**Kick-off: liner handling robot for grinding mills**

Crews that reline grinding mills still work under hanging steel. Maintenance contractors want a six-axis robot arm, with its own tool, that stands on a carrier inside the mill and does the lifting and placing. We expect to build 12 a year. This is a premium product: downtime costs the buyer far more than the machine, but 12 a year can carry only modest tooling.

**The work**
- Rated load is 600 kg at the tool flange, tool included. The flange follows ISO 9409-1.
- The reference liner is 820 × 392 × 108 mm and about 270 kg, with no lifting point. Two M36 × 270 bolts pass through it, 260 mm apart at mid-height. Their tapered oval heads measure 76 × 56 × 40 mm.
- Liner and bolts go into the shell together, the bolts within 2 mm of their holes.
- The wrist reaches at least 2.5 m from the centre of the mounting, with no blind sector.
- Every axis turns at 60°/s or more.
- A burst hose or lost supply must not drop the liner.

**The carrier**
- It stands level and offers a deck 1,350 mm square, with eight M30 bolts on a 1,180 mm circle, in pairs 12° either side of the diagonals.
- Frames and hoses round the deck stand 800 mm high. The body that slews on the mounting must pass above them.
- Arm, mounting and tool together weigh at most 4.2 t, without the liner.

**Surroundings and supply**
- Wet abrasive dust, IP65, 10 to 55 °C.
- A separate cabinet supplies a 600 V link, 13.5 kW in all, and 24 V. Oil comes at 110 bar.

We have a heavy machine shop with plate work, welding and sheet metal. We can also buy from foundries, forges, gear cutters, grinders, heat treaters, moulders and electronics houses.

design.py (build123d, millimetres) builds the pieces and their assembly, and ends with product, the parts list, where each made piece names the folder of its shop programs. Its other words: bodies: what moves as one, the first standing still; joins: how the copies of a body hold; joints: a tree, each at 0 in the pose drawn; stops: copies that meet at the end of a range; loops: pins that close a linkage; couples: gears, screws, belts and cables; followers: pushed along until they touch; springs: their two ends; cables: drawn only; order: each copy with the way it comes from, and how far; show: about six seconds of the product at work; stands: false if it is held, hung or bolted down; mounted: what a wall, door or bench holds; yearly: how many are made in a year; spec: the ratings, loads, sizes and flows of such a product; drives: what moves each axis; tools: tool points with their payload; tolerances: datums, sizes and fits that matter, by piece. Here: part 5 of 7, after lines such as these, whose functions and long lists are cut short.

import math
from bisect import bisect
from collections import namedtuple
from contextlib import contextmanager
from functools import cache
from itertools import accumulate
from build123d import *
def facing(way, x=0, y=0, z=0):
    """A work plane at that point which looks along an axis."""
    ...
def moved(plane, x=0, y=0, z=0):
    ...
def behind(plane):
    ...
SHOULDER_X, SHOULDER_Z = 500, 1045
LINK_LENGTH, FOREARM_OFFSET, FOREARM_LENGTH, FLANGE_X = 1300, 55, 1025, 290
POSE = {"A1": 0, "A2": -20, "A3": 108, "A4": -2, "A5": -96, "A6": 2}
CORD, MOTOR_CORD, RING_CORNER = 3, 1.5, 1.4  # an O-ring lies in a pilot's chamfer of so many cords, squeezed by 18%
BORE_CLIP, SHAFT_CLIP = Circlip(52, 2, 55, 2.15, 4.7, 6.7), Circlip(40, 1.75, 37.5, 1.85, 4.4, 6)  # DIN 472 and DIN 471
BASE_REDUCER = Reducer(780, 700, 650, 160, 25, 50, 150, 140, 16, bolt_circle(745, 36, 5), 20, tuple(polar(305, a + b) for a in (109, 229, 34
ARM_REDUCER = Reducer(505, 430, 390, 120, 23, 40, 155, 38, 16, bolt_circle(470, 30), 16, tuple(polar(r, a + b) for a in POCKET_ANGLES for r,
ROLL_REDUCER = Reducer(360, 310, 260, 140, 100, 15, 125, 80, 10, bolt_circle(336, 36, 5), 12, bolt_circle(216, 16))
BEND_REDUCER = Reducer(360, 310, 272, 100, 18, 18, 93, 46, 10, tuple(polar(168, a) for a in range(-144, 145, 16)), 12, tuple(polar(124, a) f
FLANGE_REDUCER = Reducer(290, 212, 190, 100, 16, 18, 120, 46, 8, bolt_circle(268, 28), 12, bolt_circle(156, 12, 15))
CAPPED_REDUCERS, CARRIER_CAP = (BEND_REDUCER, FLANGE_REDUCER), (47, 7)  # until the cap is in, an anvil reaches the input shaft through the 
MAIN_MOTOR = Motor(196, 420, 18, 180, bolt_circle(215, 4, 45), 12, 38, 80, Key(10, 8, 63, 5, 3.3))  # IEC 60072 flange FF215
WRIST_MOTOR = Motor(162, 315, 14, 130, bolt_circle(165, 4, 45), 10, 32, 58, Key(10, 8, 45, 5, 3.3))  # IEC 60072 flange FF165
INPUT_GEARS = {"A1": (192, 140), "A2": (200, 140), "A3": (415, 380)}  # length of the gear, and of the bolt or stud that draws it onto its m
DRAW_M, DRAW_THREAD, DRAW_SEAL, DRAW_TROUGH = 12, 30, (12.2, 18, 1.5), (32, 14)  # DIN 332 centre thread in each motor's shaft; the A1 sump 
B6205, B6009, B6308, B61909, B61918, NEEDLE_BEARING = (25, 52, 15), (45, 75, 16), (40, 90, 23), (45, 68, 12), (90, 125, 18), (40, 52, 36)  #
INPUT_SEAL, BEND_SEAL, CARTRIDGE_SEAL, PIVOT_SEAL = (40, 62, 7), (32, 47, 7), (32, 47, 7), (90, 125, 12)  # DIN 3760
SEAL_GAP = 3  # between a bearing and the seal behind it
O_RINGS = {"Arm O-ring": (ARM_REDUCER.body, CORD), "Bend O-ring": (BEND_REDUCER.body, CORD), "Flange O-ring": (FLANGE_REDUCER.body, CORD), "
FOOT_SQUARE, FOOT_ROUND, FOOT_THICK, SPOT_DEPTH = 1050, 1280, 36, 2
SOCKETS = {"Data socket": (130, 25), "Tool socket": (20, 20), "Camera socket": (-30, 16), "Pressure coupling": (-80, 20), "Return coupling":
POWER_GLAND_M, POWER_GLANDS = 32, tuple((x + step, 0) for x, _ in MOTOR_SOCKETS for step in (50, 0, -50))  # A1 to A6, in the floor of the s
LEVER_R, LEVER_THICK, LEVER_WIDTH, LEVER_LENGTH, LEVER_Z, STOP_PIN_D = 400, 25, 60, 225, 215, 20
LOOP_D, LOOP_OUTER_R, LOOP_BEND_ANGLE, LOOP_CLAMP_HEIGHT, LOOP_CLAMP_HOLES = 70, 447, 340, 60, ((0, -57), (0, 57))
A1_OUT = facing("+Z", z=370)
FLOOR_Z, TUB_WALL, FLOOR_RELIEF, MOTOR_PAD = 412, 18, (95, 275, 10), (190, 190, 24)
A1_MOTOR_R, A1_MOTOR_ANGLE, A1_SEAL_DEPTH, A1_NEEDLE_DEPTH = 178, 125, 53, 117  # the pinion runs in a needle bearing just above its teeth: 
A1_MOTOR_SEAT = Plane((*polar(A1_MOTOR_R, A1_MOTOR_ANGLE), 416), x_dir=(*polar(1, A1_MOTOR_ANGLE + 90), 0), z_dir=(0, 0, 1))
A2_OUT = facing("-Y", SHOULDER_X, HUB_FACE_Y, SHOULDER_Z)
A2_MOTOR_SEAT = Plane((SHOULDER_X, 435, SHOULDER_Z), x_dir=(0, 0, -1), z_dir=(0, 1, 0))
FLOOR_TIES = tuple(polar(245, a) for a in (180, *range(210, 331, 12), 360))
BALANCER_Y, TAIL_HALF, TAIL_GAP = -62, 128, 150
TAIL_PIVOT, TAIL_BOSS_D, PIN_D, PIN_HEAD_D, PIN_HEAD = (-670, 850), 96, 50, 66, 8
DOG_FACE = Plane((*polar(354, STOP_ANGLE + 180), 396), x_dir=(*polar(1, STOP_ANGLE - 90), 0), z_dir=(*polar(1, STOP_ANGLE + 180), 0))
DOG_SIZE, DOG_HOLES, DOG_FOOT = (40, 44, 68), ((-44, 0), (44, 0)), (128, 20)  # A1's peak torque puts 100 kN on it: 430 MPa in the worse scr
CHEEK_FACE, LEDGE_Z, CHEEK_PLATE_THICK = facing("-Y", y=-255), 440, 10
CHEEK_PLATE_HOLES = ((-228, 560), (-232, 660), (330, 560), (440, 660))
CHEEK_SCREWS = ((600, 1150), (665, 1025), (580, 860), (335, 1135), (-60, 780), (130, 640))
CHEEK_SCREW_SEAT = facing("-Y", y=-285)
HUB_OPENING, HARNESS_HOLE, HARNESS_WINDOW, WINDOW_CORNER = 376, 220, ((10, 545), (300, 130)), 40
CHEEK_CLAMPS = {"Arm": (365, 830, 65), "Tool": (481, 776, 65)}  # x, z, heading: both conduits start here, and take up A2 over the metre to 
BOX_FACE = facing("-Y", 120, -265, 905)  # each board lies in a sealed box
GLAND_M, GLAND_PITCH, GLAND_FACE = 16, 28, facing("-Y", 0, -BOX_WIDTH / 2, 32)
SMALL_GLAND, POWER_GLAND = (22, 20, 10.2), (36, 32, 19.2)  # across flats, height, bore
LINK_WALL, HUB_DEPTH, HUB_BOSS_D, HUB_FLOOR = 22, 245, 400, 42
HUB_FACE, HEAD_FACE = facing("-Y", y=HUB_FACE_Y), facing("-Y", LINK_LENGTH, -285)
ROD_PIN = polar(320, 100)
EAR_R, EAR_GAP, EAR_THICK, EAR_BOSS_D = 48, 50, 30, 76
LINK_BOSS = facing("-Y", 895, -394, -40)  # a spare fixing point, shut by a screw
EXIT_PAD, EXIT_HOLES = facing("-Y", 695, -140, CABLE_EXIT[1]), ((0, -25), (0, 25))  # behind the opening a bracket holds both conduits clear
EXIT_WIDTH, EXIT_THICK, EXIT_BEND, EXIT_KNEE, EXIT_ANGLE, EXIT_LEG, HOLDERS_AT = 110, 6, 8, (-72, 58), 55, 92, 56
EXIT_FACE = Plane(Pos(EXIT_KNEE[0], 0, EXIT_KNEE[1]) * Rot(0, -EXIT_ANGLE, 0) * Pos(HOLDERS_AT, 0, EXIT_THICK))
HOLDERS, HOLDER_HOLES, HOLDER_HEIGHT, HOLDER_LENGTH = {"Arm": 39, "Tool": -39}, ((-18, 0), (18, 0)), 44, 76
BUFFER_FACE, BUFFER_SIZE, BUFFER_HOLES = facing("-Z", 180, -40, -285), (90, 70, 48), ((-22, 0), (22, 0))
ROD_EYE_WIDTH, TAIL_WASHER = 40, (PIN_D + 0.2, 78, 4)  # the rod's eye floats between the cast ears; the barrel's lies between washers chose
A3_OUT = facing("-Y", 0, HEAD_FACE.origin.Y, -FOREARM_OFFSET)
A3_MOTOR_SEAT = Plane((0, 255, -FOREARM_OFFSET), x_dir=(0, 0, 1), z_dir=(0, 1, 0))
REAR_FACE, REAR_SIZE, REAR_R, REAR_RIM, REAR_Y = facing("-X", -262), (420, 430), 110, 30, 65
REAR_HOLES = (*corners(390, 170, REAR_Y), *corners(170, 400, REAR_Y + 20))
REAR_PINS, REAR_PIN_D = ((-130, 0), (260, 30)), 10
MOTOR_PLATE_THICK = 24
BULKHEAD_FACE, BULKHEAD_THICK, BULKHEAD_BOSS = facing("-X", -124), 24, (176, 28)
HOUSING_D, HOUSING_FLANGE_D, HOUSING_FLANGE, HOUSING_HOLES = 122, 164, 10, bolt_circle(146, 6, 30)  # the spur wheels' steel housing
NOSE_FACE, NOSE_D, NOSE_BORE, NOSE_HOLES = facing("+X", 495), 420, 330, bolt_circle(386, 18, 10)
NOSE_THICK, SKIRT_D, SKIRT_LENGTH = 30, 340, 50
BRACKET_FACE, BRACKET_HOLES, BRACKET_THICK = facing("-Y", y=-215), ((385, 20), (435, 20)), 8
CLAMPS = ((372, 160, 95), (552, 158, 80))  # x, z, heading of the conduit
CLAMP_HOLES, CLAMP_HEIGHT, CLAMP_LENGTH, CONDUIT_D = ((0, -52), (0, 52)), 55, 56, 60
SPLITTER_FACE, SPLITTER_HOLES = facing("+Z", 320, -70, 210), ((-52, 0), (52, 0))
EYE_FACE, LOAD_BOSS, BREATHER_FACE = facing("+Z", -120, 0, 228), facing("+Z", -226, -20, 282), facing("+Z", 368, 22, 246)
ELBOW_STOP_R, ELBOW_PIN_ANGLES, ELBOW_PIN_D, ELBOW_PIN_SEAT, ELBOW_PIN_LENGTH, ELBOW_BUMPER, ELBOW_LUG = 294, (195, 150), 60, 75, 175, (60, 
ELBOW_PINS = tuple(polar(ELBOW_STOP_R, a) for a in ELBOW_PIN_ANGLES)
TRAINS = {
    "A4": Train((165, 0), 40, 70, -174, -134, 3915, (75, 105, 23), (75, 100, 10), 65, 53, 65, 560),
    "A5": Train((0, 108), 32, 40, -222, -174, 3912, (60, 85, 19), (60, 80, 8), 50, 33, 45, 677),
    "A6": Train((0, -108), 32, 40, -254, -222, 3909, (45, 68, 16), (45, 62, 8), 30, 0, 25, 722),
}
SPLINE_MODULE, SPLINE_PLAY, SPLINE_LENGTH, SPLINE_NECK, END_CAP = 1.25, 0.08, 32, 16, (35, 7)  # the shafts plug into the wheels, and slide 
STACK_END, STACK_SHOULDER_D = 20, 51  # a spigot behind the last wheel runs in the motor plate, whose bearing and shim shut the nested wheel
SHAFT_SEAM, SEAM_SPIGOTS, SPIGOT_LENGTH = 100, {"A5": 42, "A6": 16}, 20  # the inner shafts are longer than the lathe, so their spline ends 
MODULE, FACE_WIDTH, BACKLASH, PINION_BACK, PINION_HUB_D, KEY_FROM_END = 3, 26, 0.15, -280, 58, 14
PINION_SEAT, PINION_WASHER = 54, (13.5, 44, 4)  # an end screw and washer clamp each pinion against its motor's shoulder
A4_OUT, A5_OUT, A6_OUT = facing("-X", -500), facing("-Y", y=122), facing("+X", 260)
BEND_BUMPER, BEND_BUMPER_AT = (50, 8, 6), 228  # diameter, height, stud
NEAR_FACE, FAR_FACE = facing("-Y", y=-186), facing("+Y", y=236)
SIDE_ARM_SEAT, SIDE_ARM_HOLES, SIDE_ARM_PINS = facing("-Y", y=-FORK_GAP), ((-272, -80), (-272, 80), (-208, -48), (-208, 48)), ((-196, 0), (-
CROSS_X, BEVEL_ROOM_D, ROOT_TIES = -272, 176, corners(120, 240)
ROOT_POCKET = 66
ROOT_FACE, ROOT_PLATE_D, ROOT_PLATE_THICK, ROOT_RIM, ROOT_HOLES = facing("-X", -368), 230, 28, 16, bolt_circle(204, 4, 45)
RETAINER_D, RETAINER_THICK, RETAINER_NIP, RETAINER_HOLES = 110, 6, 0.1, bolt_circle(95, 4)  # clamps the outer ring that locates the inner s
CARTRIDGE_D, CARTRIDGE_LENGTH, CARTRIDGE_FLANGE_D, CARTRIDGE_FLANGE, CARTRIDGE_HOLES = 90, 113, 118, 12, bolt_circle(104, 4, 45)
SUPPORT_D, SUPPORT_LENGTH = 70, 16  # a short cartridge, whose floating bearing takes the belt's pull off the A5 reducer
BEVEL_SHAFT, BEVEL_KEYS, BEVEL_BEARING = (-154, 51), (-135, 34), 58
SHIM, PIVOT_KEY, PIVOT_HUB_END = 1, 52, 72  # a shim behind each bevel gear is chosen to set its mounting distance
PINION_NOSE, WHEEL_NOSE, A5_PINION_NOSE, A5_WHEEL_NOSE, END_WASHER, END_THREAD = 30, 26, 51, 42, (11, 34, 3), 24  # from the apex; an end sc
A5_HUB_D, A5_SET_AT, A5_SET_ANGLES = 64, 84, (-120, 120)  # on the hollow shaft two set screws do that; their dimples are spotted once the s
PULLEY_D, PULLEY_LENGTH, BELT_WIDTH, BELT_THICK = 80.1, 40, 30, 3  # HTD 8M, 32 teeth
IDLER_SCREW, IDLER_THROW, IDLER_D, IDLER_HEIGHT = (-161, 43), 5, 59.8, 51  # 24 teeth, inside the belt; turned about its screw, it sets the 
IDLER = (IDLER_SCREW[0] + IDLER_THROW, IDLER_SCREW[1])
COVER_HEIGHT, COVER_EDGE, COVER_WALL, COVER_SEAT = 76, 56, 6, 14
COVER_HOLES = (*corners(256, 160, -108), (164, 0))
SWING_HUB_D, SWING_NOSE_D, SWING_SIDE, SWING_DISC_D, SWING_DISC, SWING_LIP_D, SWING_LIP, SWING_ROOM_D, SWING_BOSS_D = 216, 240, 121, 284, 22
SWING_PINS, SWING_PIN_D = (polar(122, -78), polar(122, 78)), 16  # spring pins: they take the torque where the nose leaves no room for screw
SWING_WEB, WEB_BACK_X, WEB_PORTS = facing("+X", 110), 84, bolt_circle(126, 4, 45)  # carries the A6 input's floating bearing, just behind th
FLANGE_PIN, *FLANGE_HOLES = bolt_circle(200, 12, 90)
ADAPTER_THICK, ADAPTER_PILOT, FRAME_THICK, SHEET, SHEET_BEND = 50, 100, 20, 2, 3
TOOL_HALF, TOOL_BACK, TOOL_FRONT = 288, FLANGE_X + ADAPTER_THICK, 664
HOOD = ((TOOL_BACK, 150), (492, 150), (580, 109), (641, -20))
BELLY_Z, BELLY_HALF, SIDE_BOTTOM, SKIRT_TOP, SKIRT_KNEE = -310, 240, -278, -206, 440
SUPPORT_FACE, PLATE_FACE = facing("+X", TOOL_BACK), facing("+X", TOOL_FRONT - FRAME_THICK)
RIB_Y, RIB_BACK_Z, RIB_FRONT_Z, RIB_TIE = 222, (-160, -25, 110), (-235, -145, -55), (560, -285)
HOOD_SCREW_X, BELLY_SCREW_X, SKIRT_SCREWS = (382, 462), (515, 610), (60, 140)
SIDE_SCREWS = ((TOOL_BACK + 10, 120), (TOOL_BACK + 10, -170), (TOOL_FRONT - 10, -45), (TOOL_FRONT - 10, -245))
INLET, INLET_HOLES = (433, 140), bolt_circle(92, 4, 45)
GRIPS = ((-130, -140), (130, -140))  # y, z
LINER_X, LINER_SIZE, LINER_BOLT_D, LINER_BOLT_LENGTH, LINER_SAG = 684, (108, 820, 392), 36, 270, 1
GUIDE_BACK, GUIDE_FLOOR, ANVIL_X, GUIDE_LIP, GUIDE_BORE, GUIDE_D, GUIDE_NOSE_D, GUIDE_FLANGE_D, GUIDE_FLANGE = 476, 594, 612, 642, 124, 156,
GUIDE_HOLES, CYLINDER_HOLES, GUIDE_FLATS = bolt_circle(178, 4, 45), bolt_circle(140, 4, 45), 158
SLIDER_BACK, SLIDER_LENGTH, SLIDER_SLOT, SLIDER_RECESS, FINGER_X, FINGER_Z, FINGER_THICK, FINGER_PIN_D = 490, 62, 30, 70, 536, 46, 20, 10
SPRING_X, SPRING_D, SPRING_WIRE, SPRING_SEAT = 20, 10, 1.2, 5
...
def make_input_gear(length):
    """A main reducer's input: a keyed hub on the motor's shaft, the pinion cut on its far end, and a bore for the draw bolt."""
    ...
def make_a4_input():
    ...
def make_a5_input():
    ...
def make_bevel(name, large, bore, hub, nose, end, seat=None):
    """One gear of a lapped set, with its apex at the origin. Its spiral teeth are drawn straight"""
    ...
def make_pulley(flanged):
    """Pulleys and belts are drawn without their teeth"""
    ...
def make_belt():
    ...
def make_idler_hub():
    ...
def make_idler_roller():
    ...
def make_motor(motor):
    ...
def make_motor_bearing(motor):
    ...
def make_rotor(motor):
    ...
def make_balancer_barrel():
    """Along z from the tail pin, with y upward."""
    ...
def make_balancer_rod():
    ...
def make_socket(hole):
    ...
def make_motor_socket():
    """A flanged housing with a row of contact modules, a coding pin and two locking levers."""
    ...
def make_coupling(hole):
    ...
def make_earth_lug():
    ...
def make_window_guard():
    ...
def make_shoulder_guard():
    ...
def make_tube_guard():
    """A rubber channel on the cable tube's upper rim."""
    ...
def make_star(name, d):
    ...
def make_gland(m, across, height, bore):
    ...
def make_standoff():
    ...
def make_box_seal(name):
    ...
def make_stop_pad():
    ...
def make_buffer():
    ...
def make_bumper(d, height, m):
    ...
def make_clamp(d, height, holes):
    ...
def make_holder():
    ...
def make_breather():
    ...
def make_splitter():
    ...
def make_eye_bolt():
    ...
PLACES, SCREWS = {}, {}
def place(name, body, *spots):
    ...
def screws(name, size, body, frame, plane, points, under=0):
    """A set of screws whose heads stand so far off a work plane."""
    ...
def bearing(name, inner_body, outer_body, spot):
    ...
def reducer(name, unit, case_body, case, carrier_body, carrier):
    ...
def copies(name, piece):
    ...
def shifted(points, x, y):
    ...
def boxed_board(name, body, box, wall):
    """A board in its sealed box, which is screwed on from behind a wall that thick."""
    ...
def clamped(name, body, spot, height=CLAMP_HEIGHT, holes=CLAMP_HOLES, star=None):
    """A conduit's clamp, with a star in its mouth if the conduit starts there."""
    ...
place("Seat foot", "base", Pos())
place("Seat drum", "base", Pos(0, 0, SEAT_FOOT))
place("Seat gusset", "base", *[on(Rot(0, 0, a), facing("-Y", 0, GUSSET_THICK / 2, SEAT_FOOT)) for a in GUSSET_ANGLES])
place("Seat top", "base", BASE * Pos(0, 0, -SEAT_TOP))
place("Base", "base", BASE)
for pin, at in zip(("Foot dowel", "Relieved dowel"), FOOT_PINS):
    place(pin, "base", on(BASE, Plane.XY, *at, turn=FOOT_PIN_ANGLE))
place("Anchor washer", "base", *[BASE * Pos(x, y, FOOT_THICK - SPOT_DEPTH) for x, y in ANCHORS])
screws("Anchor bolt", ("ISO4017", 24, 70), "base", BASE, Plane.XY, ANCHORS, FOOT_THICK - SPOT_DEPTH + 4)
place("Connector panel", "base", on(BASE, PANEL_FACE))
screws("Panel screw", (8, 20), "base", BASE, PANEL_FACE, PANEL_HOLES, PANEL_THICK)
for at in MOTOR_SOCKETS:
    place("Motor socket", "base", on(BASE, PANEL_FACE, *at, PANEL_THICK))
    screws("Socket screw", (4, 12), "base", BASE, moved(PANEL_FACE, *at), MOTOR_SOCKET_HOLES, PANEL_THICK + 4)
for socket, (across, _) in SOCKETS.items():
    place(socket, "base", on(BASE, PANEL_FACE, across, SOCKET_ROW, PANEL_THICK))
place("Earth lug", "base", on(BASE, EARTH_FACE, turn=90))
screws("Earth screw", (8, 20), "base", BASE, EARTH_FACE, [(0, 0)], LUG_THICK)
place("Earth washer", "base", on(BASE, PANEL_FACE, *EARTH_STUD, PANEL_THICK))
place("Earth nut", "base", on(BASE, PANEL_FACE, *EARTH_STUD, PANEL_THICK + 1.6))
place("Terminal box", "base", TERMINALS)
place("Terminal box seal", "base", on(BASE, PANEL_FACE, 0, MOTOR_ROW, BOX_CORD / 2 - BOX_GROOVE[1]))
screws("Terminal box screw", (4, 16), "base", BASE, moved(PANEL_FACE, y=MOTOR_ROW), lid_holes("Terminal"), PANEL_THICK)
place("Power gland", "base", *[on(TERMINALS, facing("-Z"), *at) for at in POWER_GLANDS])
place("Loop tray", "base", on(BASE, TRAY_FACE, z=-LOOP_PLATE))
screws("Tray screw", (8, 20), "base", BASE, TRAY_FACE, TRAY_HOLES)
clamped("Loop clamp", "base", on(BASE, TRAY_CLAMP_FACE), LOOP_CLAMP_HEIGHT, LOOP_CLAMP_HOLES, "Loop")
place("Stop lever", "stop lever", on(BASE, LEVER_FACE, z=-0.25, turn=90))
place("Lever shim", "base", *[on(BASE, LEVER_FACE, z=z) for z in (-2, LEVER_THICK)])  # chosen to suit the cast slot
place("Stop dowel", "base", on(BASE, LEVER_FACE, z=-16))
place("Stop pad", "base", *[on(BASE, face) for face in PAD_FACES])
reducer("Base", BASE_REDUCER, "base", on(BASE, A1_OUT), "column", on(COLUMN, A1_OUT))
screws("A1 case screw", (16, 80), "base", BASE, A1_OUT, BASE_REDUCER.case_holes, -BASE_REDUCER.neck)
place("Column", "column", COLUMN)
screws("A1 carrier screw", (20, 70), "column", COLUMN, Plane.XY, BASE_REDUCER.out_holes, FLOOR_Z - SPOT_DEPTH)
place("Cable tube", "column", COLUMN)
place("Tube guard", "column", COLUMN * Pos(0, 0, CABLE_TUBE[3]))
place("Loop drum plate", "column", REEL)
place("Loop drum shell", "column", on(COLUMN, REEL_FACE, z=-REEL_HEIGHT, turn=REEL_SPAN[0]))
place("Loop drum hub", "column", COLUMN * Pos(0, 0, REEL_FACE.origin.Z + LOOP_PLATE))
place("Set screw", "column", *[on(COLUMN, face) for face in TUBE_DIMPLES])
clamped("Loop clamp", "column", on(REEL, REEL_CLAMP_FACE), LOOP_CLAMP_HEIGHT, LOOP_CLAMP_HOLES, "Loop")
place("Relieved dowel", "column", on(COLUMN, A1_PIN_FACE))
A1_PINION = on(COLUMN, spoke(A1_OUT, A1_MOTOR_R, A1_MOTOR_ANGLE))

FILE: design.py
place("Needle bearing", "column", A1_PINION * Pos(0, 0, -A1_NEEDLE_DEPTH))
place("Bore circlip", "column", A1_PINION * Pos(0, 0, NEEDLE_BEARING[2] - A1_NEEDLE_DEPTH))
place("Stop dog", "column", on(COLUMN, DOG_FACE))
screws("Dog screw", (20, 45), "column", COLUMN, DOG_FACE, DOG_HOLES, DOG_FOOT[1])
MOTORS = {}
for axis, body, frame, seat in (("A1", "column", COLUMN, A1_MOTOR_SEAT), ("A2", "column", COLUMN, A2_MOTOR_SEAT), ("A3", "forearm", FORE, A3_MOTOR_SEAT)):
    MOTORS[axis] = on(frame, behind(seat))
    place("Main motor", body, MOTORS[axis])
    place("Main rotor", f"{axis} rotor", MOTORS[axis])
    place("Main motor bearing", body, MOTORS[axis])
    place(f"{axis} input gear", f"{axis} rotor", MOTORS[axis])
    gear_length, bolt_length = INPUT_GEARS[axis]
    place("Draw bolt seal", f"{axis} rotor", MOTORS[axis] * Pos(0, 0, gear_length))
    if axis == "A3":  # no screw is that long
        place("Draw stud", "A3 rotor", MOTORS[axis] * Pos(0, 0, MAIN_MOTOR.reach - DRAW_THREAD + 1))
        place("Draw nut", "A3 rotor", MOTORS[axis] * Pos(0, 0, gear_length + DRAW_SEAL[2]))
    else:
        screws(f"{axis} draw bolt", (DRAW_M, bolt_length), f"{axis} rotor", MOTORS[axis], Plane.XY, [(0, 0)], gear_length + DRAW_SEAL[2])
    screws(f"{axis} motor screw", (12, 40), body, frame, seat, MAIN_MOTOR.holes, MAIN_MOTOR.flange)

# the cable cheek and what it hides
place("Cheek plate", "column", on(COLUMN, CHEEK_FACE))
screws("Cheek plate screw", (12, 25), "column", COLUMN, CHEEK_FACE, CHEEK_PLATE_HOLES, CHEEK_PLATE_THICK)
place("Window guard", "column", on(COLUMN, CHEEK_FACE, *HARNESS_WINDOW[0]))
place("Shoulder guard", "column", on(COLUMN, CHEEK_FACE, SHOULDER_X, SHOULDER_Z))
boxed_board("Converter", "column", on(COLUMN, BOX_FACE), CHEEK_PLATE_THICK)
for star, (x, z, heading) in CHEEK_CLAMPS.items():
    clamped("Conduit clamp", "column", on(COLUMN, CHEEK_FACE, x, z, CHEEK_PLATE_THICK, heading), star=star)
place("Cheek cover", "column", COLUMN)
screws("Cheek cover screw", (8, 30), "column", COLUMN, CHEEK_SCREW_SEAT, CHEEK_SCREWS)

# A2, the link arm and A3
for axis, body, frame, out, face in (("A2", "column", COLUMN, A2_OUT, HUB_FACE), ("A3", "forearm", FORE, A3_OUT, HEAD_FACE)):
    reducer("Arm", ARM_REDUCER, body, on(frame, out), "link arm", on(LINK, face))
    screws(f"{axis} case screw", (16, 65), body, frame, out, ARM_REDUCER.case_holes, -ARM_REDUCER.neck)
    screws(f"{axis} carrier screw", (16, 65), "link arm", LINK, face, ARM_REDUCER.out_holes, HUB_FLOOR - SPOT_DEPTH)
    place("Input seal", body, on(frame, behind(case_seat(out, ARM_REDUCER)), z=pocket_depth(ARM_REDUCER)))
    place("Arm O-ring", body, on(frame, case_seat(out, ARM_REDUCER), z=-CORD / 2))
place("Input seal", "column", A1_PINION * Pos(0, 0, -A1_SEAL_DEPTH))
place("Link arm", "link arm", LINK)
place("Conduit bail", "link arm", LINK)
place("Exit bracket", "link arm", on(LINK, EXIT_PAD))
screws("Exit screw", (10, 20), "link arm", LINK, EXIT_PAD, EXIT_HOLES, EXIT_THICK)
for y in HOLDERS.values():
    place("Conduit holder", "link arm", holder := on(on(LINK, EXIT_PAD), EXIT_FACE, y=y))
    screws("Holder screw", (6, 16), "link arm", holder, facing("-Z"), HOLDER_HOLES, EXIT_THICK)
screws("Boss screw", (10, 12), "link arm", LINK, LINK_BOSS, [(0, 0)])
place("Elbow stop pin", "link arm", *[on(LINK, behind(moved(HEAD_FACE, x, y, ELBOW_PIN_SEAT))) for x, y in ELBOW_PINS])
for body, frame, face in (("link arm", LINK, BUFFER_FACE), ("column", COLUMN, EAR_STOP_FACE)):
    place("Link buffer", body, on(frame, face))
    screws("Buffer screw", (10, 30), body, frame, face, BUFFER_HOLES, 16)

# counterbalance
place("Counterbalance barrel", "barrel", BALANCER)
place("Counterbalance rod", "rod", BALANCER * Pos(0, 0, BALANCER_SPAN))
place("Tail washer", "column", *[on(COLUMN, facing(name, TAIL_PIVOT[0], BALANCER_Y + side * TAIL_GAP / 2, TAIL_PIVOT[1])) for side, name in ((-1, "+Y"), (1, "-Y"))])
for pin, body, frame, (x, z), half in (("Tail pin", "column", COLUMN, TAIL_PIVOT, TAIL_HALF), ("Rod pin", "link arm", LINK, ROD_PIN, EAR_GAP / 2 + EAR_THICK)):
    place(pin, body, on(frame, facing("-Y", x, BALANCER_Y - half, z)))
    place("Pin cap", body, on(frame, facing("+Y", x, BALANCER_Y + half, z)))
    screws("Pin screw", (12, 30), body, frame, facing("+Y", x, BALANCER_Y + half, z), [(0, 0)], PIN_HEAD)

# forearm, with the three wrist trains
place("Forearm", "forearm", FORE)
place("Motor plate", "forearm", on(FORE, REAR_FACE))
place("Plate dowel", "forearm", *[on(FORE, REAR_FACE, x, y, -15) for x, y in REAR_PINS])
screws("Motor plate screw", (10, 30), "forearm", FORE, REAR_FACE, REAR_HOLES, MOTOR_PLATE_THICK - 12)
ALONG = facing("+X")
for axis, t in TRAINS.items():
    outward = math.degrees(math.atan2(t.motor[1], t.motor[0]))
    motor_x = REAR_FACE.origin.X - MOTOR_PLATE_THICK
    MOTORS[axis] = on(FORE, ALONG, *t.motor, motor_x, outward)
    place("Wrist motor", "forearm", MOTORS[axis])
    place("Motor O-ring", "forearm", MOTORS[axis] * Pos(0, 0, MOTOR_CORD / 2))
    roll = 0 if axis == "A4" else POSE["A4"]
    shaft, rotor = on(FORE, ALONG, turn=roll), on(FORE, ALONG, *t.motor, turn=(180 - roll * t.wheel) / t.pinion)
    place("Wrist motor bearing", "forearm" if axis == "A4" else f"{axis} follow-up", MOTORS[axis])
    place("Wrist rotor", f"{axis} rotor", rotor * Pos(0, 0, motor_x))
    screws("Wrist motor screw", (10, 35), "forearm", FORE, facing("-X", motor_x, *t.motor), WRIST_MOTOR.holes, WRIST_MOTOR.flange)
    place(f"{axis} pinion", f"{axis} rotor", rotor * Pos(0, 0, PINION_BACK))
    place("Pinion washer", f"{axis} rotor", rotor * Pos(0, 0, PINION_BACK + PINION_SEAT))
    screws("Pinion screw", (DRAW_M, 30), f"{axis} rotor", rotor, Plane.XY, [(0, 0)], PINION_BACK + PINION_SEAT + PINION_WASHER[2])
    place(f"{axis} wheel", f"{axis} shaft", shaft * Pos(0, 0, t.back))
    place(f"{axis} shaft", f"{axis} shaft", shaft)
    place("Key", f"{axis} shaft", shaft * Pos(t.journal / 2, 0, t.end - KEY_FROM_END))
    if axis in SEAM_SPIGOTS:
        place(f"{axis} spline end", f"{axis} shaft", shaft)
for (axis, t), around in zip(TRAINS.items(), ("forearm", "A4 shaft", "A5 shaft")):
    bearing(f"Bearing {t.number}", f"{axis} shaft", around, on(FORE, ALONG, z=t.front))
    place(f"{axis} wheel seal", around, on(FORE, ALONG, z=t.front + t.bearing[2] + SEAL_GAP))
STACK_BACK = on(FORE, ALONG, z=TRAINS["A6"].back - STACK_END)
place("End cap", "A6 shaft", STACK_BACK)
bearing("Bearing 61909", "A6 shaft", "forearm", STACK_BACK)
place("Stack shim", "forearm", STACK_BACK * Pos(0, 0, -SHIM))  # chosen to leave 0.05 to 0.1 of end play
place("Gear housing", "forearm", on(FORE, ALONG, z=TRAINS["A4"].front))
screws("Housing screw", (6, 25), "forearm", FORE, BULKHEAD_FACE, HOUSING_HOLES, HOUSING_FLANGE)
place("Nose flange", "forearm", on(FORE, NOSE_FACE))
screws("Nose screw", (12, 55), "forearm", FORE, NOSE_FACE, NOSE_HOLES, NOSE_THICK)
place("Clamp bracket", "forearm", on(FORE, BRACKET_FACE))
screws("Bracket screw", (10, 25), "forearm", FORE, BRACKET_FACE, BRACKET_HOLES, BRACKET_THICK)
for x, z, heading in CLAMPS:
    clamped("Conduit clamp", "forearm", on(FORE, BRACKET_FACE, x, z, BRACKET_THICK, heading))
place("Harness splitter", "forearm", on(FORE, SPLITTER_FACE))
screws("Splitter screw", (8, 25), "forearm", FORE, SPLITTER_FACE, SPLITTER_HOLES, 12)
place("Eye bolt", "forearm", on(FORE, EYE_FACE))
place("Breather", "forearm", on(FORE, BREATHER_FACE))
place("Elbow buffer", "forearm", *[on(FORE, face) for face in LUG_FACES])

# A4 and the wrist
reducer("Roll", ROLL_REDUCER, "wrist", on(WRIST, A4_OUT), "forearm", on(STRAIGHT, A4_OUT))
place("A4 input shaft", "A4 shaft", on(STRAIGHT, behind(A4_OUT)))
screws("A4 case screw", (10, 35), "wrist", WRIST, A4_OUT, ROLL_REDUCER.case_holes, -ROLL_REDUCER.neck)
screws("A4 carrier screw", (12, 55), "forearm", FORE, behind(NOSE_FACE), ROLL_REDUCER.out_holes, 6)
place("Wrist body", "wrist", WRIST)
place("Bend buffer", "wrist", *[on(WRIST, face) for face in THROAT_FACES])
place("Root plate", "wrist", on(WRIST, ROOT_FACE))
screws("Root screw", (8, 30), "wrist", WRIST, ROOT_FACE, ROOT_HOLES, ROOT_PLATE_THICK - 12)
bearing("Bearing 6009", "A5 shaft", "wrist", on(WRIST, ROOT_FACE, z=6))
RETAINER = on(WRIST, behind(ROOT_FACE), z=-6)
place("Bearing retainer", "wrist", RETAINER)
screws("Retainer screw", (5, 16), "wrist", RETAINER, Plane.XY, RETAINER_HOLES, RETAINER_THICK)
CROSSING = on(WRIST, facing("-X", CROSS_X))
bearing("Bearing 6205", "A6 shaft", "A5 shaft", CROSSING * Pos(0, 0, BEVEL_BEARING))
place("Side arm", "wrist", on(WRIST, SIDE_ARM_SEAT))
place("Plate dowel", "wrist", *[on(WRIST, SIDE_ARM_SEAT, x, y, -15) for x, y in SIDE_ARM_PINS])
screws("Side arm screw", (12, 60), "wrist", WRIST, NEAR_FACE, SIDE_ARM_HOLES, -22)
CARTRIDGES = {"A5 cross shaft": on(WRIST, FAR_FACE, CROSS_X), "A6 cross shaft": on(WRIST, NEAR_FACE, CROSS_X), "A6 pivot shaft": on(WRIST, NEAR_FACE)}
PIVOT_SHAFT = on(SWING, NEAR_FACE)
for body, spot in CARTRIDGES.items():
    place("Cartridge", "wrist", spot)
    screws("Cartridge screw", (6, 25), "wrist", spot, Plane.XY, CARTRIDGE_HOLES, CARTRIDGE_FLANGE)
    shaft = PIVOT_SHAFT if body == "A6 pivot shaft" else spot
    place("Bevel shaft", body, shaft)
    place("Cartridge seal", "wrist", spot * Pos(0, 0, B6205[2] + SEAL_GAP - CARTRIDGE_LENGTH))
    place("Bevel shim", body, spot * Pos(0, 0, -CARTRIDGE_LENGTH - SHIM))
    place("Key", body, *[shaft * Pos(B6205[0] / 2, 0, z) for z in BEVEL_KEYS])
    for z in (-CARTRIDGE_LENGTH, CARTRIDGE_FLANGE - B6205[2]):
        bearing("Bearing 6205", body, "wrist", spot * Pos(0, 0, z))
place("Bevel shim", "A6 shaft", CROSSING * Pos(0, 0, BEVEL_BEARING - SHIM))
place("Bevel shim", "A6 input", on(SWING, ALONG, z=PIVOT_HUB_END))
place("Large bevel shim", "A5 shaft", on(WRIST, ROOT_FACE, z=6 - SHIM))
place("A5 bevel pinion", "A5 shaft", CROSSING)
place("A5 bevel wheel", "A5 cross shaft", on(WRIST, facing("+Y", CROSS_X)))
place("A6 bevel pinion", "A6 shaft", CROSSING)
place("A6 bevel wheel", "A6 cross shaft", on(WRIST, facing("-Y", CROSS_X)))
place("Pivot bevel pinion", "A6 pivot shaft", on(SWING, facing("-Y")))
place("Pivot bevel wheel", "A6 input", on(SWING, ALONG))
place("Set screw", "A5 shaft", *[on(PLACES["A5 shaft"][0][1], face) for face in A5_DIMPLES])
place("Bore circlip", "A5 shaft", CROSSING * Pos(0, 0, BEVEL_BEARING - BORE_CLIP.thick))
GEAR_NOSES = {"A6 bevel pinion": PINION_NOSE, "A6 bevel wheel": WHEEL_NOSE, "Pivot bevel pinion": PINION_NOSE, "Pivot bevel wheel": WHEEL_NOSE, "A5 bevel wheel": A5_WHEEL_NOSE}
for gear, nose in GEAR_NOSES.items():
    body, spot = PLACES[gear][0]
    place("Bevel washer", body, on(spot, facing("-Z", z=nose)))
    name, length = ("Long bevel screw", 60) if gear == "A5 bevel wheel" else ("Bevel screw", 25)
    screws(name, (10, length), body, spot, facing("-Z", z=nose), [(0, 0)], END_WASHER[2])
for axis, driven, face in (("A5", "A5 input", FAR_FACE), ("A6", "A6 pivot shaft", NEAR_FACE)):
    for pulley, body, x in (("Flanged pulley", f"{axis} cross shaft", CROSS_X), ("Plain pulley", driven, 0)):
        place(pulley, body, on(SWING if body == "A6 pivot shaft" else WRIST, face, x, 0, CARTRIDGE_FLANGE))
        place("Pulley washer", body, on(WRIST, face, x, 0, CARTRIDGE_FLANGE + PULLEY_LENGTH))
        screws("Pulley screw", (10, 20), body, WRIST, face, [(x, 0)], CARTRIDGE_FLANGE + PULLEY_LENGTH + END_WASHER[2])
    place("Idler hub", "wrist", on(WRIST, face, *IDLER))
    place("Idler roller", f"{axis} idler", on(WRIST, face, *IDLER))
    screws("Idler screw", (10, 65), "wrist", WRIST, face, [IDLER_SCREW], IDLER_HEIGHT)
    place("Toothed belt", "wrist", on(WRIST, face, z=CARTRIDGE_FLANGE + 7))
    place("Belt cover", "wrist", on(WRIST, face))
    screws("Belt cover screw", (6, 25), "wrist", WRIST, face, COVER_HOLES, COVER_SEAT)

# A5, the swing housing and A6
reducer("Bend", BEND_REDUCER, "wrist", on(WRIST, A5_OUT), "swing", on(SWING, A5_OUT))
place("A5 input shaft", "A5 input", on(WRIST, behind(A5_OUT)))
place("Pulley support", "wrist", on(WRIST, FAR_FACE))
screws("Support screw", (6, 20), "wrist", WRIST, FAR_FACE, CARTRIDGE_HOLES, CARTRIDGE_FLANGE)
place("Bend seal", "wrist", on(WRIST, FAR_FACE, z=-SUPPORT_LENGTH))
bearing("Bearing 6205", "A5 input", "wrist", on(WRIST, FAR_FACE, z=CARTRIDGE_FLANGE - B6205[2]))  # the pulley's screw clamps its inner ring against the shaft's shoulder
screws("A5 case screw", (10, 40), "wrist", WRIST, A5_OUT, BEND_REDUCER.case_holes, -BEND_REDUCER.neck)
screws("A5 carrier screw", (12, 40), "swing", SWING, A5_OUT, BEND_REDUCER.out_holes, SWING_DISC - SPOT_DEPTH)
place("Swing housing", "swing", SWING)
place("Swing dowel", "swing", *[on(SWING, A5_OUT, x, y, -19) for x, y in SWING_PINS])
place("Pivot seal", "swing", on(SWING, facing("-Y", y=PIVOT_SEAL[2] - SWING_SIDE)))
bearing("Bearing 61918", "wrist", "swing", on(SWING, facing("-Y", y=PIVOT_SEAL[2] + B61918[2] - SWING_SIDE)))  # its inner ring floats on the cartridge
reducer("Flange", FLANGE_REDUCER, "swing", on(SWING, A6_OUT), "tool", on(TOOL, A6_OUT))
place("A6 input shaft", "A6 input", on(SWING, behind(A6_OUT)))
place("Key", "A6 input", on(SWING, ALONG, B6205[0] / 2, 0, PIVOT_KEY))
place("Key", "A5 input", on(WRIST, FAR_FACE, B6205[0] / 2, 0, BEVEL_KEYS[1]))
bearing("Bearing 6308", "A6 input", "swing", on(SWING, ALONG, z=WEB_BACK_X))
place("Shaft circlip", "A6 input", on(SWING, facing("-X", WEB_BACK_X)))
screws("A6 case screw", (8, 35), "swing", SWING, A6_OUT, FLANGE_REDUCER.case_holes, -FLANGE_REDUCER.neck)
place("Tool flange", "tool", on(TOOL, A6_OUT))
screws("A6 carrier screw", (12, 35), "tool", TOOL, ALONG, FLANGE_REDUCER.out_holes, FLANGE_X - 14)

# seals and plugs: the reducers, the spur gears and the pivot's bevel pair run in oil, the two bevel pairs in the wrist's root in fluid grease; flat joints, covers and cartridges take flange sealant
place("Bend O-ring", "wrist", on(WRIST, case_seat(A5_OUT, BEND_REDUCER), z=-CORD / 2))
place("Flange O-ring", "swing", on(SWING, case_seat(A6_OUT, FLANGE_REDUCER), z=-CORD / 2))
for faces, (body, frame) in zip(OIL_PORTS.values(), (("column", COLUMN), ("forearm", FORE), ("forearm", on(FORE, REAR_FACE)), ("wrist", WRIST), ("wrist", WRIST), ("swing", SWING), ("base", on(BASE, A1_OUT)), ("wrist", on(WRIST, A4_OUT)))):
    place("Oil plug", body, *[on(frame, face, z=-1) for face in faces])
place("Tie plug", "wrist", *[on(WRIST, ROOT_FACE, x, y, -ROOT_POCKET - 1) for x, y in ROOT_TIES])
place("Tie plug", "column", *[COLUMN * Pos(x, y, FLOOR_Z - 1) for x, y in FLOOR_TIES])

# mastering
for axis, body, frame in (("A1", "base", BASE), ("A2", "column", COLUMN), ("A3", "forearm", FORE), ("A5", "wrist", WRIST)):
    place("Notch pin", body, on(frame, NOTCH_FACES[axis]))
for axis, body, frame in (("A1", "column", COLUMN), ("A2", "link arm", LINK), ("A3", "link arm", LINK), ("A4", "forearm", on(FORE, NOSE_FACE)), ("A5", "swing", SWING)):
    place("Gauge cartridge", body, on(frame, GAUGE_FACES[axis]))
place("Long gauge cartridge", "swing", on(SWING, GAUGE_FACES["A6"]))
place("Gauge feeler", "swing", on(SWING, GAUGE_FACES["A6"]))

# liner tool
INSIDE = SUPPORT_FACE.offset(FRAME_THICK)
place("Tool adapter", "tool", on(TOOL, ALONG, z=FLANGE_X))
place("Flange dowel", "tool", on(TOOL, ALONG, *FLANGE_PIN, FLANGE_X - 14))
place("Support plate", "tool", on(TOOL, SUPPORT_FACE))
screws("Tool screw", (12, 90), "tool", TOOL, INSIDE, FLANGE_HOLES)
place("Tool rib", "tool", *[on(TOOL, facing("-Y", y=side * RIB_Y + FRAME_THICK / 2)) for side in (-1, 1)])
screws("Rib screw", (10, 40), "tool", TOOL, behind(SUPPORT_FACE), [(y, -z) for y, z in rib_holes(RIB_BACK_Z)])
place("Guide plate", "tool", on(TOOL, PLATE_FACE))
screws("Guide plate screw", (10, 30), "tool", TOOL, PLATE_FACE, rib_holes(RIB_FRONT_Z), FRAME_THICK - 8)
GUIDES = {n: on(TOOL, ALONG, *grip, GUIDE_BACK) for n, grip in enumerate(GRIPS, 1)}
for n, guide in GUIDES.items():
    place("Finger guide", "tool", guide)
    screws("Guide screw", (10, 35), "tool", guide, facing("-Z", z=PLATE_FACE.origin.X - GUIDE_BACK), GUIDE_HOLES, GUIDE_FLANGE)
    place("Grip cylinder", "tool", guide)
    screws("Cylinder screw", (8, 30), "tool", guide, facing("-Z"), CYLINDER_HOLES, 15)
    place("Grip sensor", "tool", on(guide, SENSOR_FACE))
    place("Grip piston", f"slider {n}", guide)
    place("Slider", f"slider {n}", guide * Pos(0, 0, SLIDER_BACK - GUIDE_BACK))
    pins = TOOL * Pos(FINGER_X, *GRIPS[n - 1])
    for side, roll in (("upper", 90), ("lower", -90)):
        place("Finger", f"{side} finger {n}", pins * Rot(roll, 0, 0))
        place("Finger pin", f"slider {n}", pins * Rot(roll, 0, 0) * Pos(0, FINGER_Z, -25))
    place("Finger spring", f"slider {n}", pins * Pos(SPRING_X, 0, -SPRING_LENGTH / 2))
place("Liner bolt", "tool", *[on(TOOL, ALONG, *grip, ANVIL_X) for grip in GRIPS])
place("Liner", "tool", on(TOOL, ALONG, 0, -LINER_SAG, LINER_X))
place("Laser camera", "tool", TOOL)  # it measures the shell's holes over the liner's top edge, and the arm then lifts the bolts to them
place("Camera pane", "tool", on(TOOL, camera_facet()))
place("Camera grommet", "tool", on(TOOL, camera_facet(), *CAMERA_GROMMET))
screws("Camera screw", (6, 30), "tool", TOOL, facing("+Y", y=RIB_Y), [(x, -z) for x, z in CAMERA_HOLES], FRAME_THICK / 2)

place("Grip valve", "tool", on(TOOL, INSIDE, *VALVE_AT))
screws("Valve screw", (8, 45), "tool", TOOL, INSIDE, shifted(VALVE_HOLES, *VALVE_AT), 30)
boxed_board("Tool", "tool", on(TOOL, TOOL_BOX_FACE), FRAME_THICK)
BUTTON, HOOD_TOP = ("ISO7380", 6, 12), facing("+Z", z=HOOD[0][1])
place("Tool hood", "tool", TOOL)
screws("Hood screw", BUTTON, "tool", TOOL, HOOD_TOP, [(x, y) for y, x in rib_holes(HOOD_SCREW_X)], SHEET)
place("Conduit inlet", "tool", on(TOOL, HOOD_TOP, *INLET, SHEET))
screws("Inlet screw", BUTTON, "tool", TOOL, behind(moved(HOOD_TOP, *INLET)), INLET_HOLES)
place("Tool belly", "tool", TOOL)
screws("Belly screw", BUTTON, "tool", TOOL, facing("-Z", z=BELLY_Z), [(x, y) for y, x in rib_holes(BELLY_SCREW_X)], SHEET)
place("Tool skirt", "tool", on(TOOL, SKIRT_FACE))
screws("Skirt screw", BUTTON, "tool", TOOL, SKIRT_FACE, [(x, y) for y, x in rib_holes(SKIRT_SCREWS)], SHEET)
place("Tool side", "tool", on(TOOL, facing("-Y", y=-TOOL_HALF)), on(TOOL, facing("-Y", y=TOOL_HALF + SHEET)))
screws("Side screw", BUTTON, "tool", TOOL, facing("-Y", y=-TOOL_HALF), SIDE_SCREWS, SHEET)
screws("Side screw", BUTTON, "tool", TOOL, facing("+Y", y=TOOL_HALF), [(x, -z) for x, z in SIDE_SCREWS], SHEET)

if __name__ == "__main__":
    assembly = Compound(children=[
        *copies("Seat foot", make_seat_foot()),  # Seat foot
        *copies("Seat drum", make_seat_drum()),  # Seat drum
        *copies("Seat gusset", make_seat_gusset()),  # Seat gusset
        *copies("Seat top", make_seat_top()),  # Seat top
        *copies("Base", make_base()),  # Base
        *copies("Foot dowel", make_foot_pin(False)),  # Foot dowel
        *copies("Relieved dowel", make_foot_pin(True)),  # Relieved dowel
        *copies("Anchor washer", make_ring(25, 44, 4)),  # Anchor washer
        *copies("Anchor bolt", make_screw(*SCREWS["Anchor bolt"])),  # Anchor bolt
        *copies("Connector panel", make_connector_panel()),  # Connector panel
        *copies("Panel screw", make_screw(*SCREWS["Panel screw"])),  # Panel screw
        *copies("Motor socket", make_motor_socket()),  # Motor socket
        *copies("Socket screw", make_screw(*SCREWS["Socket screw"])),  # Socket screw
        *copies("Data socket", make_socket(SOCKETS["Data socket"][1])),  # Data socket
        *copies("Tool socket", make_socket(SOCKETS["Tool socket"][1])),  # Tool socket
        *copies("Camera socket", make_socket(SOCKETS["Camera socket"][1])),  # Camera socket
        *copies("Pressure coupling", make_coupling(SOCKETS["Pressure coupling"][1])),  # Pressure coupling
        *copies("Return coupling", make_coupling(SOCKETS["Return coupling"][1])),  # Return coupling
        *copies("Earth lug", make_earth_lug()),  # Earth lug
        *copies("Earth screw", make_screw(*SCREWS["Earth screw"])),  # Earth screw
        *copies("Earth washer", make_ring(8.4, 16, 1.6)),  # Earth washer
        *copies("Earth nut", make_nut(8)),  # Earth nut
        *copies("Terminal box", make_terminal_box()),  # Terminal box
        *copies("Terminal box seal", make_box_seal("Terminal")),  # Terminal box seal
        *copies("Terminal box screw", make_screw(*SCREWS["Terminal box screw"])),  # Terminal box screw
        *copies("Power gland", make_gland(POWER_GLAND_M, *POWER_GLAND)),  # Power gland
        *copies("Loop tray", make_loop_tray()),  # Loop tray
        *copies("Tray screw", make_screw(*SCREWS["Tray screw"])),  # Tray screw
        *copies("Loop clamp", make_clamp(LOOP_D, LOOP_CLAMP_HEIGHT, LOOP_CLAMP_HOLES)),  # Loop clamp
        *copies("Loop star", make_star("Loop", LOOP_D)),  # Loop star
        *copies("Stop lever", make_stop_lever()),  # Stop lever
        *copies("Lever shim", make_ring(STOP_PIN_D + 0.1, 28, 1.5)),  # Lever shim
        *copies("Stop dowel", make_dowel(STOP_PIN_D, 140)),  # Stop dowel
        *copies("Stop pad", make_stop_pad()),  # Stop pad
        *copies("Base reducer case", make_reducer_case(BASE_REDUCER)),  # Base reducer case
        *copies("Base reducer bearing", make_reducer_bearing(BASE_REDUCER)),  # Base reducer bearing
        *copies("Base reducer seal", make_reducer_seal(BASE_REDUCER)),  # Base reducer seal
        *copies("Base reducer carrier", make_reducer_carrier(BASE_REDUCER)),  # Base reducer carrier
        *copies("A1 case screw", make_screw(*SCREWS["A1 case screw"])),  # A1 case screw
        *copies("Column", make_column()),  # Column
        *copies("A1 carrier screw", make_screw(*SCREWS["A1 carrier screw"])),  # A1 carrier screw
        *copies("Cable tube", make_cable_tube()),  # Cable tube
        *copies("Tube guard", make_tube_guard()),  # Tube guard
        *copies("Loop drum plate", make_loop_drum_plate()),  # Loop drum plate
        *copies("Loop drum shell", make_loop_drum_shell()),  # Loop drum shell
        *copies("Loop drum hub", make_loop_drum_hub()),  # Loop drum hub
        *copies("Set screw", make_set_screw()),  # Set screw
        *copies("Needle bearing", make_needle_bearing()),  # Needle bearing
        *copies("Bore circlip", make_circlip(BORE_CLIP)),  # Bore circlip
        *copies("Stop dog", make_stop_dog()),  # Stop dog
        *copies("Dog screw", make_screw(*SCREWS["Dog screw"])),  # Dog screw
        *copies("Main motor", make_motor(MAIN_MOTOR)),  # Main motor
        *copies("Main rotor", make_rotor(MAIN_MOTOR)),  # Main rotor
        *copies("Main motor bearing", make_motor_bearing(MAIN_MOTOR)),  # Main motor bearing
        *copies("A1 input gear", make_input_gear(INPUT_GEARS["A1"][0])),  # A1 input gear
        *copies("Draw bolt seal", make_ring(*DRAW_SEAL)),  # Draw bolt seal
        *copies("A1 draw bolt", make_screw(*SCREWS["A1 draw bolt"])),  # A1 draw bolt
        *copies("A1 motor screw", make_screw(*SCREWS["A1 motor screw"])),  # A1 motor screw
        *copies("A2 input gear", make_input_gear(INPUT_GEARS["A2"][0])),  # A2 input gear
        *copies("A2 draw bolt", make_screw(*SCREWS["A2 draw bolt"])),  # A2 draw bolt
        *copies("A2 motor screw", make_screw(*SCREWS["A2 motor screw"])),  # A2 motor screw
        *copies("A3 input gear", make_input_gear(INPUT_GEARS["A3"][0])),  # A3 input gear
        *copies("Draw stud", make_dowel(DRAW_M, INPUT_GEARS["A3"][1])),  # Draw stud
        *copies("Draw nut", make_nut(DRAW_M)),  # Draw nut
        *copies("A3 motor screw", make_screw(*SCREWS["A3 motor screw"])),  # A3 motor screw
        *copies("Cheek plate", make_cheek_plate()),  # Cheek plate
        *copies("Cheek plate screw", make_screw(*SCREWS["Cheek plate screw"])),  # Cheek plate screw
        *copies("Window guard", make_window_guard()),  # Window guard
        *copies("Shoulder guard", make_shoulder_guard()),  # Shoulder guard
        *copies("Converter box", make_converter_box()),  # Converter box
        *copies("Converter box screw", make_screw(*SCREWS["Converter box screw"])),  # Converter box screw
        *copies("Cable gland", make_gland(GLAND_M, *SMALL_GLAND)),  # Cable gland
        *copies("Standoff", make_standoff()),  # Standoff
        *copies("Converter board", make_converter_board()),  # Converter board
        *copies("Board screw", make_screw(*SCREWS["Board screw"])),  # Board screw
        *copies("Converter lid seal", make_box_seal("Converter")),  # Converter lid seal
        *copies("Converter lid", make_converter_lid()),  # Converter lid
        *copies("Lid screw", make_screw(*SCREWS["Lid screw"])),  # Lid screw
        *copies("Arm star", make_star("Arm", CONDUIT_D)),  # Arm star
        *copies("Tool star", make_star("Tool", CONDUIT_D)),  # Tool star
        *copies("Cheek cover", make_cheek_cover()),  # Cheek cover
        *copies("Cheek cover screw", make_screw(*SCREWS["Cheek cover screw"])),  # Cheek cover screw
        *copies("Arm reducer case", make_reducer_case(ARM_REDUCER)),  # Arm reducer case
        *copies("Arm reducer bearing", make_reducer_bearing(ARM_REDUCER)),  # Arm reducer bearing
        *copies("Arm reducer seal", make_reducer_seal(ARM_REDUCER)),  # Arm reducer seal
        *copies("Arm reducer carrier", make_reducer_carrier(ARM_REDUCER)),  # Arm reducer carrier
        *copies("A2 case screw", make_screw(*SCREWS["A2 case screw"])),  # A2 case screw
        *copies("A2 carrier screw", make_screw(*SCREWS["A2 carrier screw"])),  # A2 carrier screw
        *copies("Input seal", make_lip_seal(*INPUT_SEAL)),  # Input seal
        *copies("Arm O-ring", make_o_ring(*O_RINGS["Arm O-ring"])),  # Arm O-ring
        *copies("A3 case screw", make_screw(*SCREWS["A3 case screw"])),  # A3 case screw
        *copies("A3 carrier screw", make_screw(*SCREWS["A3 carrier screw"])),  # A3 carrier screw
        *copies("Link arm", make_link_arm()),  # Link arm
        *copies("Conduit bail", make_conduit_bail()),  # Conduit bail
        *copies("Exit bracket", make_exit_bracket()),  # Exit bracket
        *copies("Exit screw", make_screw(*SCREWS["Exit screw"])),  # Exit screw
        *copies("Conduit holder", make_holder()),  # Conduit holder
        *copies("Holder screw", make_screw(*SCREWS["Holder screw"])),  # Holder screw
        *copies("Boss screw", make_screw(*SCREWS["Boss screw"])),  # Boss screw
        *copies("Elbow stop pin", make_elbow_stop_pin()),  # Elbow stop pin
        *copies("Link buffer", make_buffer()),  # Link buffer
        *copies("Buffer screw", make_screw(*SCREWS["Buffer screw"])),  # Buffer screw
        *copies("Counterbalance barrel", make_balancer_barrel()),  # Counterbalance barrel
        *copies("Counterbalance rod", make_balancer_rod()),  # Counterbalance rod
        *copies("Tail washer", make_ring(*TAIL_WASHER)),  # Tail washer
        *copies("Tail pin", make_tail_pin()),  # Tail pin
        *copies("Pin cap", make_pin_cap()),  # Pin cap
        *copies("Pin screw", make_screw(*SCREWS["Pin screw"])),  # Pin screw
        *copies("Rod pin", make_rod_pin()),  # Rod pin
        *copies("Forearm", make_forearm()),  # Forearm
        *copies("Motor plate", make_motor_plate()),  # Motor plate
        *copies("Plate dowel", make_dowel(REAR_PIN_D, 30)),  # Plate dowel
        *copies("Motor plate screw", make_screw(*SCREWS["Motor plate screw"])),  # Motor plate screw
        *copies("Wrist motor", make_motor(WRIST_MOTOR)),  # Wrist motor
        *copies("Motor O-ring", make_o_ring(*O_RINGS["Motor O-ring"])),  # Motor O-ring
        *copies("Wrist rotor", make_rotor(WRIST_MOTOR)),  # Wrist rotor
        *copies("Wrist motor bearing", make_motor_bearing(WRIST_MOTOR)),  # Wrist motor bearing
        *copies("Wrist motor screw", make_screw(*SCREWS["Wrist motor screw"])),  # Wrist motor screw
        *copies("A4 pinion", make_a4_pinion()),  # A4 pinion
        *copies("Pinion washer", make_ring(*PINION_WASHER)),  # Pinion washer
        *copies("Pinion screw", make_screw(*SCREWS["Pinion screw"])),  # Pinion screw
        *copies("A4 wheel", make_a4_wheel()),  # A4 wheel
        *copies("A4 shaft", make_a4_shaft()),  # A4 shaft
        *copies("Key", make_key()),  # Key
        *copies("A5 pinion", make_a5_pinion()),  # A5 pinion
        *copies("A5 wheel", make_a5_wheel()),  # A5 wheel
        *copies("A5 shaft", make_a5_shaft()),  # A5 shaft
        *copies("A5 spline end", make_a5_spline_end()),  # A5 spline end
        *copies("A6 pinion", make_a6_pinion()),  # A6 pinion
        *copies("A6 wheel", make_a6_wheel()),  # A6 wheel
        *copies("A6 shaft", make_a6_shaft()),  # A6 shaft
        *copies("A6 spline end", make_a6_spline_end()),  # A6 spline end
        *copies("Bearing 3915 inner ring", make_inner_ring(*TRAINS["A4"].bearing)),  # Bearing 3915 inner ring
        *copies("Bearing 3915 outer ring", make_outer_ring(*TRAINS["A4"].bearing)),  # Bearing 3915 outer ring
        *copies("A4 wheel seal", make_lip_seal(*TRAINS["A4"].seal)),  # A4 wheel seal
        *copies("Bearing 3912 inner ring", make_inner_ring(*TRAINS["A5"].bearing)),  # Bearing 3912 inner ring
        *copies("Bearing 3912 outer ring", make_outer_ring(*TRAINS["A5"].bearing)),  # Bearing 3912 outer ring
        *copies("A5 wheel seal", make_lip_seal(*TRAINS["A5"].seal)),  # A5 wheel seal
        *copies("Bearing 3909 inner ring", make_inner_ring(*TRAINS["A6"].bearing)),  # Bearing 3909 inner ring
        *copies("Bearing 3909 outer ring", make_outer_ring(*TRAINS["A6"].bearing)),  # Bearing 3909 outer ring
        *copies("A6 wheel seal", make_lip_seal(*TRAINS["A6"].seal)),  # A6 wheel seal
        *copies("End cap", make_end_cap(*END_CAP)),  # End cap
        *copies("Carrier cap", make_end_cap(*CARRIER_CAP)),  # Carrier cap
        *copies("Bearing 61909 inner ring", make_inner_ring(*B61909)),  # Bearing 61909 inner ring
        *copies("Bearing 61909 outer ring", make_outer_ring(*B61909)),  # Bearing 61909 outer ring
        *copies("Stack shim", make_ring(55.1, 67.9, SHIM)),  # Stack shim
        *copies("Gear housing", make_gear_housing()),  # Gear housing
        *copies("Housing screw", make_screw(*SCREWS["Housing screw"])),  # Housing screw
        *copies("Bearing 6009 inner ring", make_inner_ring(*B6009)),  # Bearing 6009 inner ring
        *copies("Bearing 6009 outer ring", make_outer_ring(*B6009)),  # Bearing 6009 outer ring
        *copies("Bearing 6205 inner ring", make_inner_ring(*B6205)),  # Bearing 6205 inner ring
        *copies("Bearing 6205 outer ring", make_outer_ring(*B6205)),  # Bearing 6205 outer ring
        *copies("Nose flange", make_nose_flange()),  # Nose flange
        *copies("Nose screw", make_screw(*SCREWS["Nose screw"])),  # Nose screw
        *copies("Clamp bracket", make_clamp_bracket()),  # Clamp bracket
        *copies("Bracket screw", make_screw(*SCREWS["Bracket screw"])),  # Bracket screw
        *copies("Conduit clamp", make_clamp(CONDUIT_D, CLAMP_HEIGHT, CLAMP_HOLES)),  # Conduit clamp
        *copies("Clamp screw", make_screw(*SCREWS["Clamp screw"])),  # Clamp screw
        *copies("Harness splitter", make_splitter()),  # Harness splitter
        *copies("Splitter screw", make_screw(*SCREWS["Splitter screw"])),  # Splitter screw
        *copies("Eye bolt", make_eye_bolt()),  # Eye bolt
        *copies("Breather", make_breather()),  # Breather
        *copies("Elbow buffer", make_bumper(*ELBOW_BUMPER)),  # Elbow buffer
        *copies("Roll reducer case", make_reducer_case(ROLL_REDUCER)),  # Roll reducer case
        *copies("Roll reducer bearing", make_reducer_bearing(ROLL_REDUCER)),  # Roll reducer bearing
        *copies("Roll reducer seal", make_reducer_seal(ROLL_REDUCER)),  # Roll reducer seal
        *copies("Roll reducer carrier", make_reducer_carrier(ROLL_REDUCER)),  # Roll reducer carrier
        *copies("A4 input shaft", make_a4_input()),  # A4 input shaft
        *copies("A4 case screw", make_screw(*SCREWS["A4 case screw"])),  # A4 case screw
        *copies("A4 carrier screw", make_screw(*SCREWS["A4 carrier screw"])),  # A4 carrier screw
        *copies("Wrist body", make_wrist_body()),  # Wrist body
        *copies("Bend buffer", make_bumper(*BEND_BUMPER)),  # Bend buffer
        *copies("Root plate", make_root_plate()),  # Root plate
        *copies("Root screw", make_screw(*SCREWS["Root screw"])),  # Root screw
        *copies("Bearing retainer", make_bearing_retainer()),  # Bearing retainer
        *copies("Retainer screw", make_screw(*SCREWS["Retainer screw"])),  # Retainer screw
        *copies("Side arm", make_side_arm()),  # Side arm
        *copies("Side arm screw", make_screw(*SCREWS["Side arm screw"])),  # Side arm screw
        *copies("Cartridge", make_cartridge()),  # Cartridge
        *copies("Cartridge screw", make_screw(*SCREWS["Cartridge screw"])),  # Cartridge screw
        *copies("Bevel shaft", make_bevel_shaft()),  # Bevel shaft
        *copies("Cartridge seal", make_lip_seal(*CARTRIDGE_SEAL)),  # Cartridge seal
        *copies("Bevel shim", make_ring(25.1, 35, SHIM)),  # Bevel shim
        *copies("Large bevel shim", make_ring(45.1, 55, SHIM)),  # Large bevel shim
        *copies("A5 bevel pinion", make_bevel("A5", False, 45, A5_HUB_D, A5_PINION_NOSE, 101, B6205)),  # A5 bevel pinion
        *copies("A5 bevel wheel", make_bevel("A5", True, 25, 48, A5_WHEEL_NOSE, 122)),  # A5 bevel wheel
        *copies("A6 bevel pinion", make_bevel("A6", False, 25, 40, PINION_NOSE, BEVEL_BEARING - SHIM)),  # A6 bevel pinion
        *copies("A6 bevel wheel", make_bevel("A6", True, 25, 42, WHEEL_NOSE, PIVOT_HUB_END)),  # A6 bevel wheel
        *copies("Pivot bevel pinion", make_bevel("Pivot", False, 25, 42, PINION_NOSE, PIVOT_HUB_END)),  # Pivot bevel pinion
        *copies("Pivot bevel wheel", make_bevel("Pivot", True, 25, 42, WHEEL_NOSE, PIVOT_HUB_END)),  # Pivot bevel wheel
        *copies("Bevel washer", make_ring(*END_WASHER)),  # Bevel washer
        *copies("Bevel screw", make_screw(*SCREWS["Bevel screw"])),  # Bevel screw
        *copies("Long bevel screw", make_screw(*SCREWS["Long bevel screw"])),  # Long bevel screw
        *copies("Flanged pulley", make_pulley(True)),  # Flanged pulley
        *copies("Pulley washer", make_ring(*END_WASHER)),  # Pulley washer
        *copies("Pulley screw", make_screw(*SCREWS["Pulley screw"])),  # Pulley screw
        *copies("Plain pulley", make_pulley(False)),  # Plain pulley
        *copies("Idler hub", make_idler_hub()),  # Idler hub
        *copies("Idler roller", make_idler_roller()),  # Idler roller
        *copies("Idler screw", make_screw(*SCREWS["Idler screw"])),  # Idler screw
        *copies("Toothed belt", make_belt()),  # Toothed belt
        *copies("Belt cover", make_belt_cover()),  # Belt cover
        *copies("Belt cover screw", make_screw(*SCREWS["Belt cover screw"])),  # Belt cover screw
        *copies("Bend reducer case", make_reducer_case(BEND_REDUCER)),  # Bend reducer case
        *copies("Bend reducer bearing", make_reducer_bearing(BEND_REDUCER)),  # Bend reducer bearing
        *copies("Bend reducer seal", make_reducer_seal(BEND_REDUCER)),  # Bend reducer seal
        *copies("Bend reducer carrier", make_reducer_carrier(BEND_REDUCER)),  # Bend reducer carrier
        *copies("A5 input shaft", make_a5_input()),  # A5 input shaft
        *copies("Pulley support", make_pulley_support()),  # Pulley support
        *copies("Support screw", make_screw(*SCREWS["Support screw"])),  # Support screw
        *copies("Bend seal", make_lip_seal(*BEND_SEAL)),  # Bend seal
        *copies("A5 case screw", make_screw(*SCREWS["A5 case screw"])),  # A5 case screw
        *copies("A5 carrier screw", make_screw(*SCREWS["A5 carrier screw"])),  # A5 carrier screw
        *copies("Swing housing", make_swing_housing()),  # Swing housing
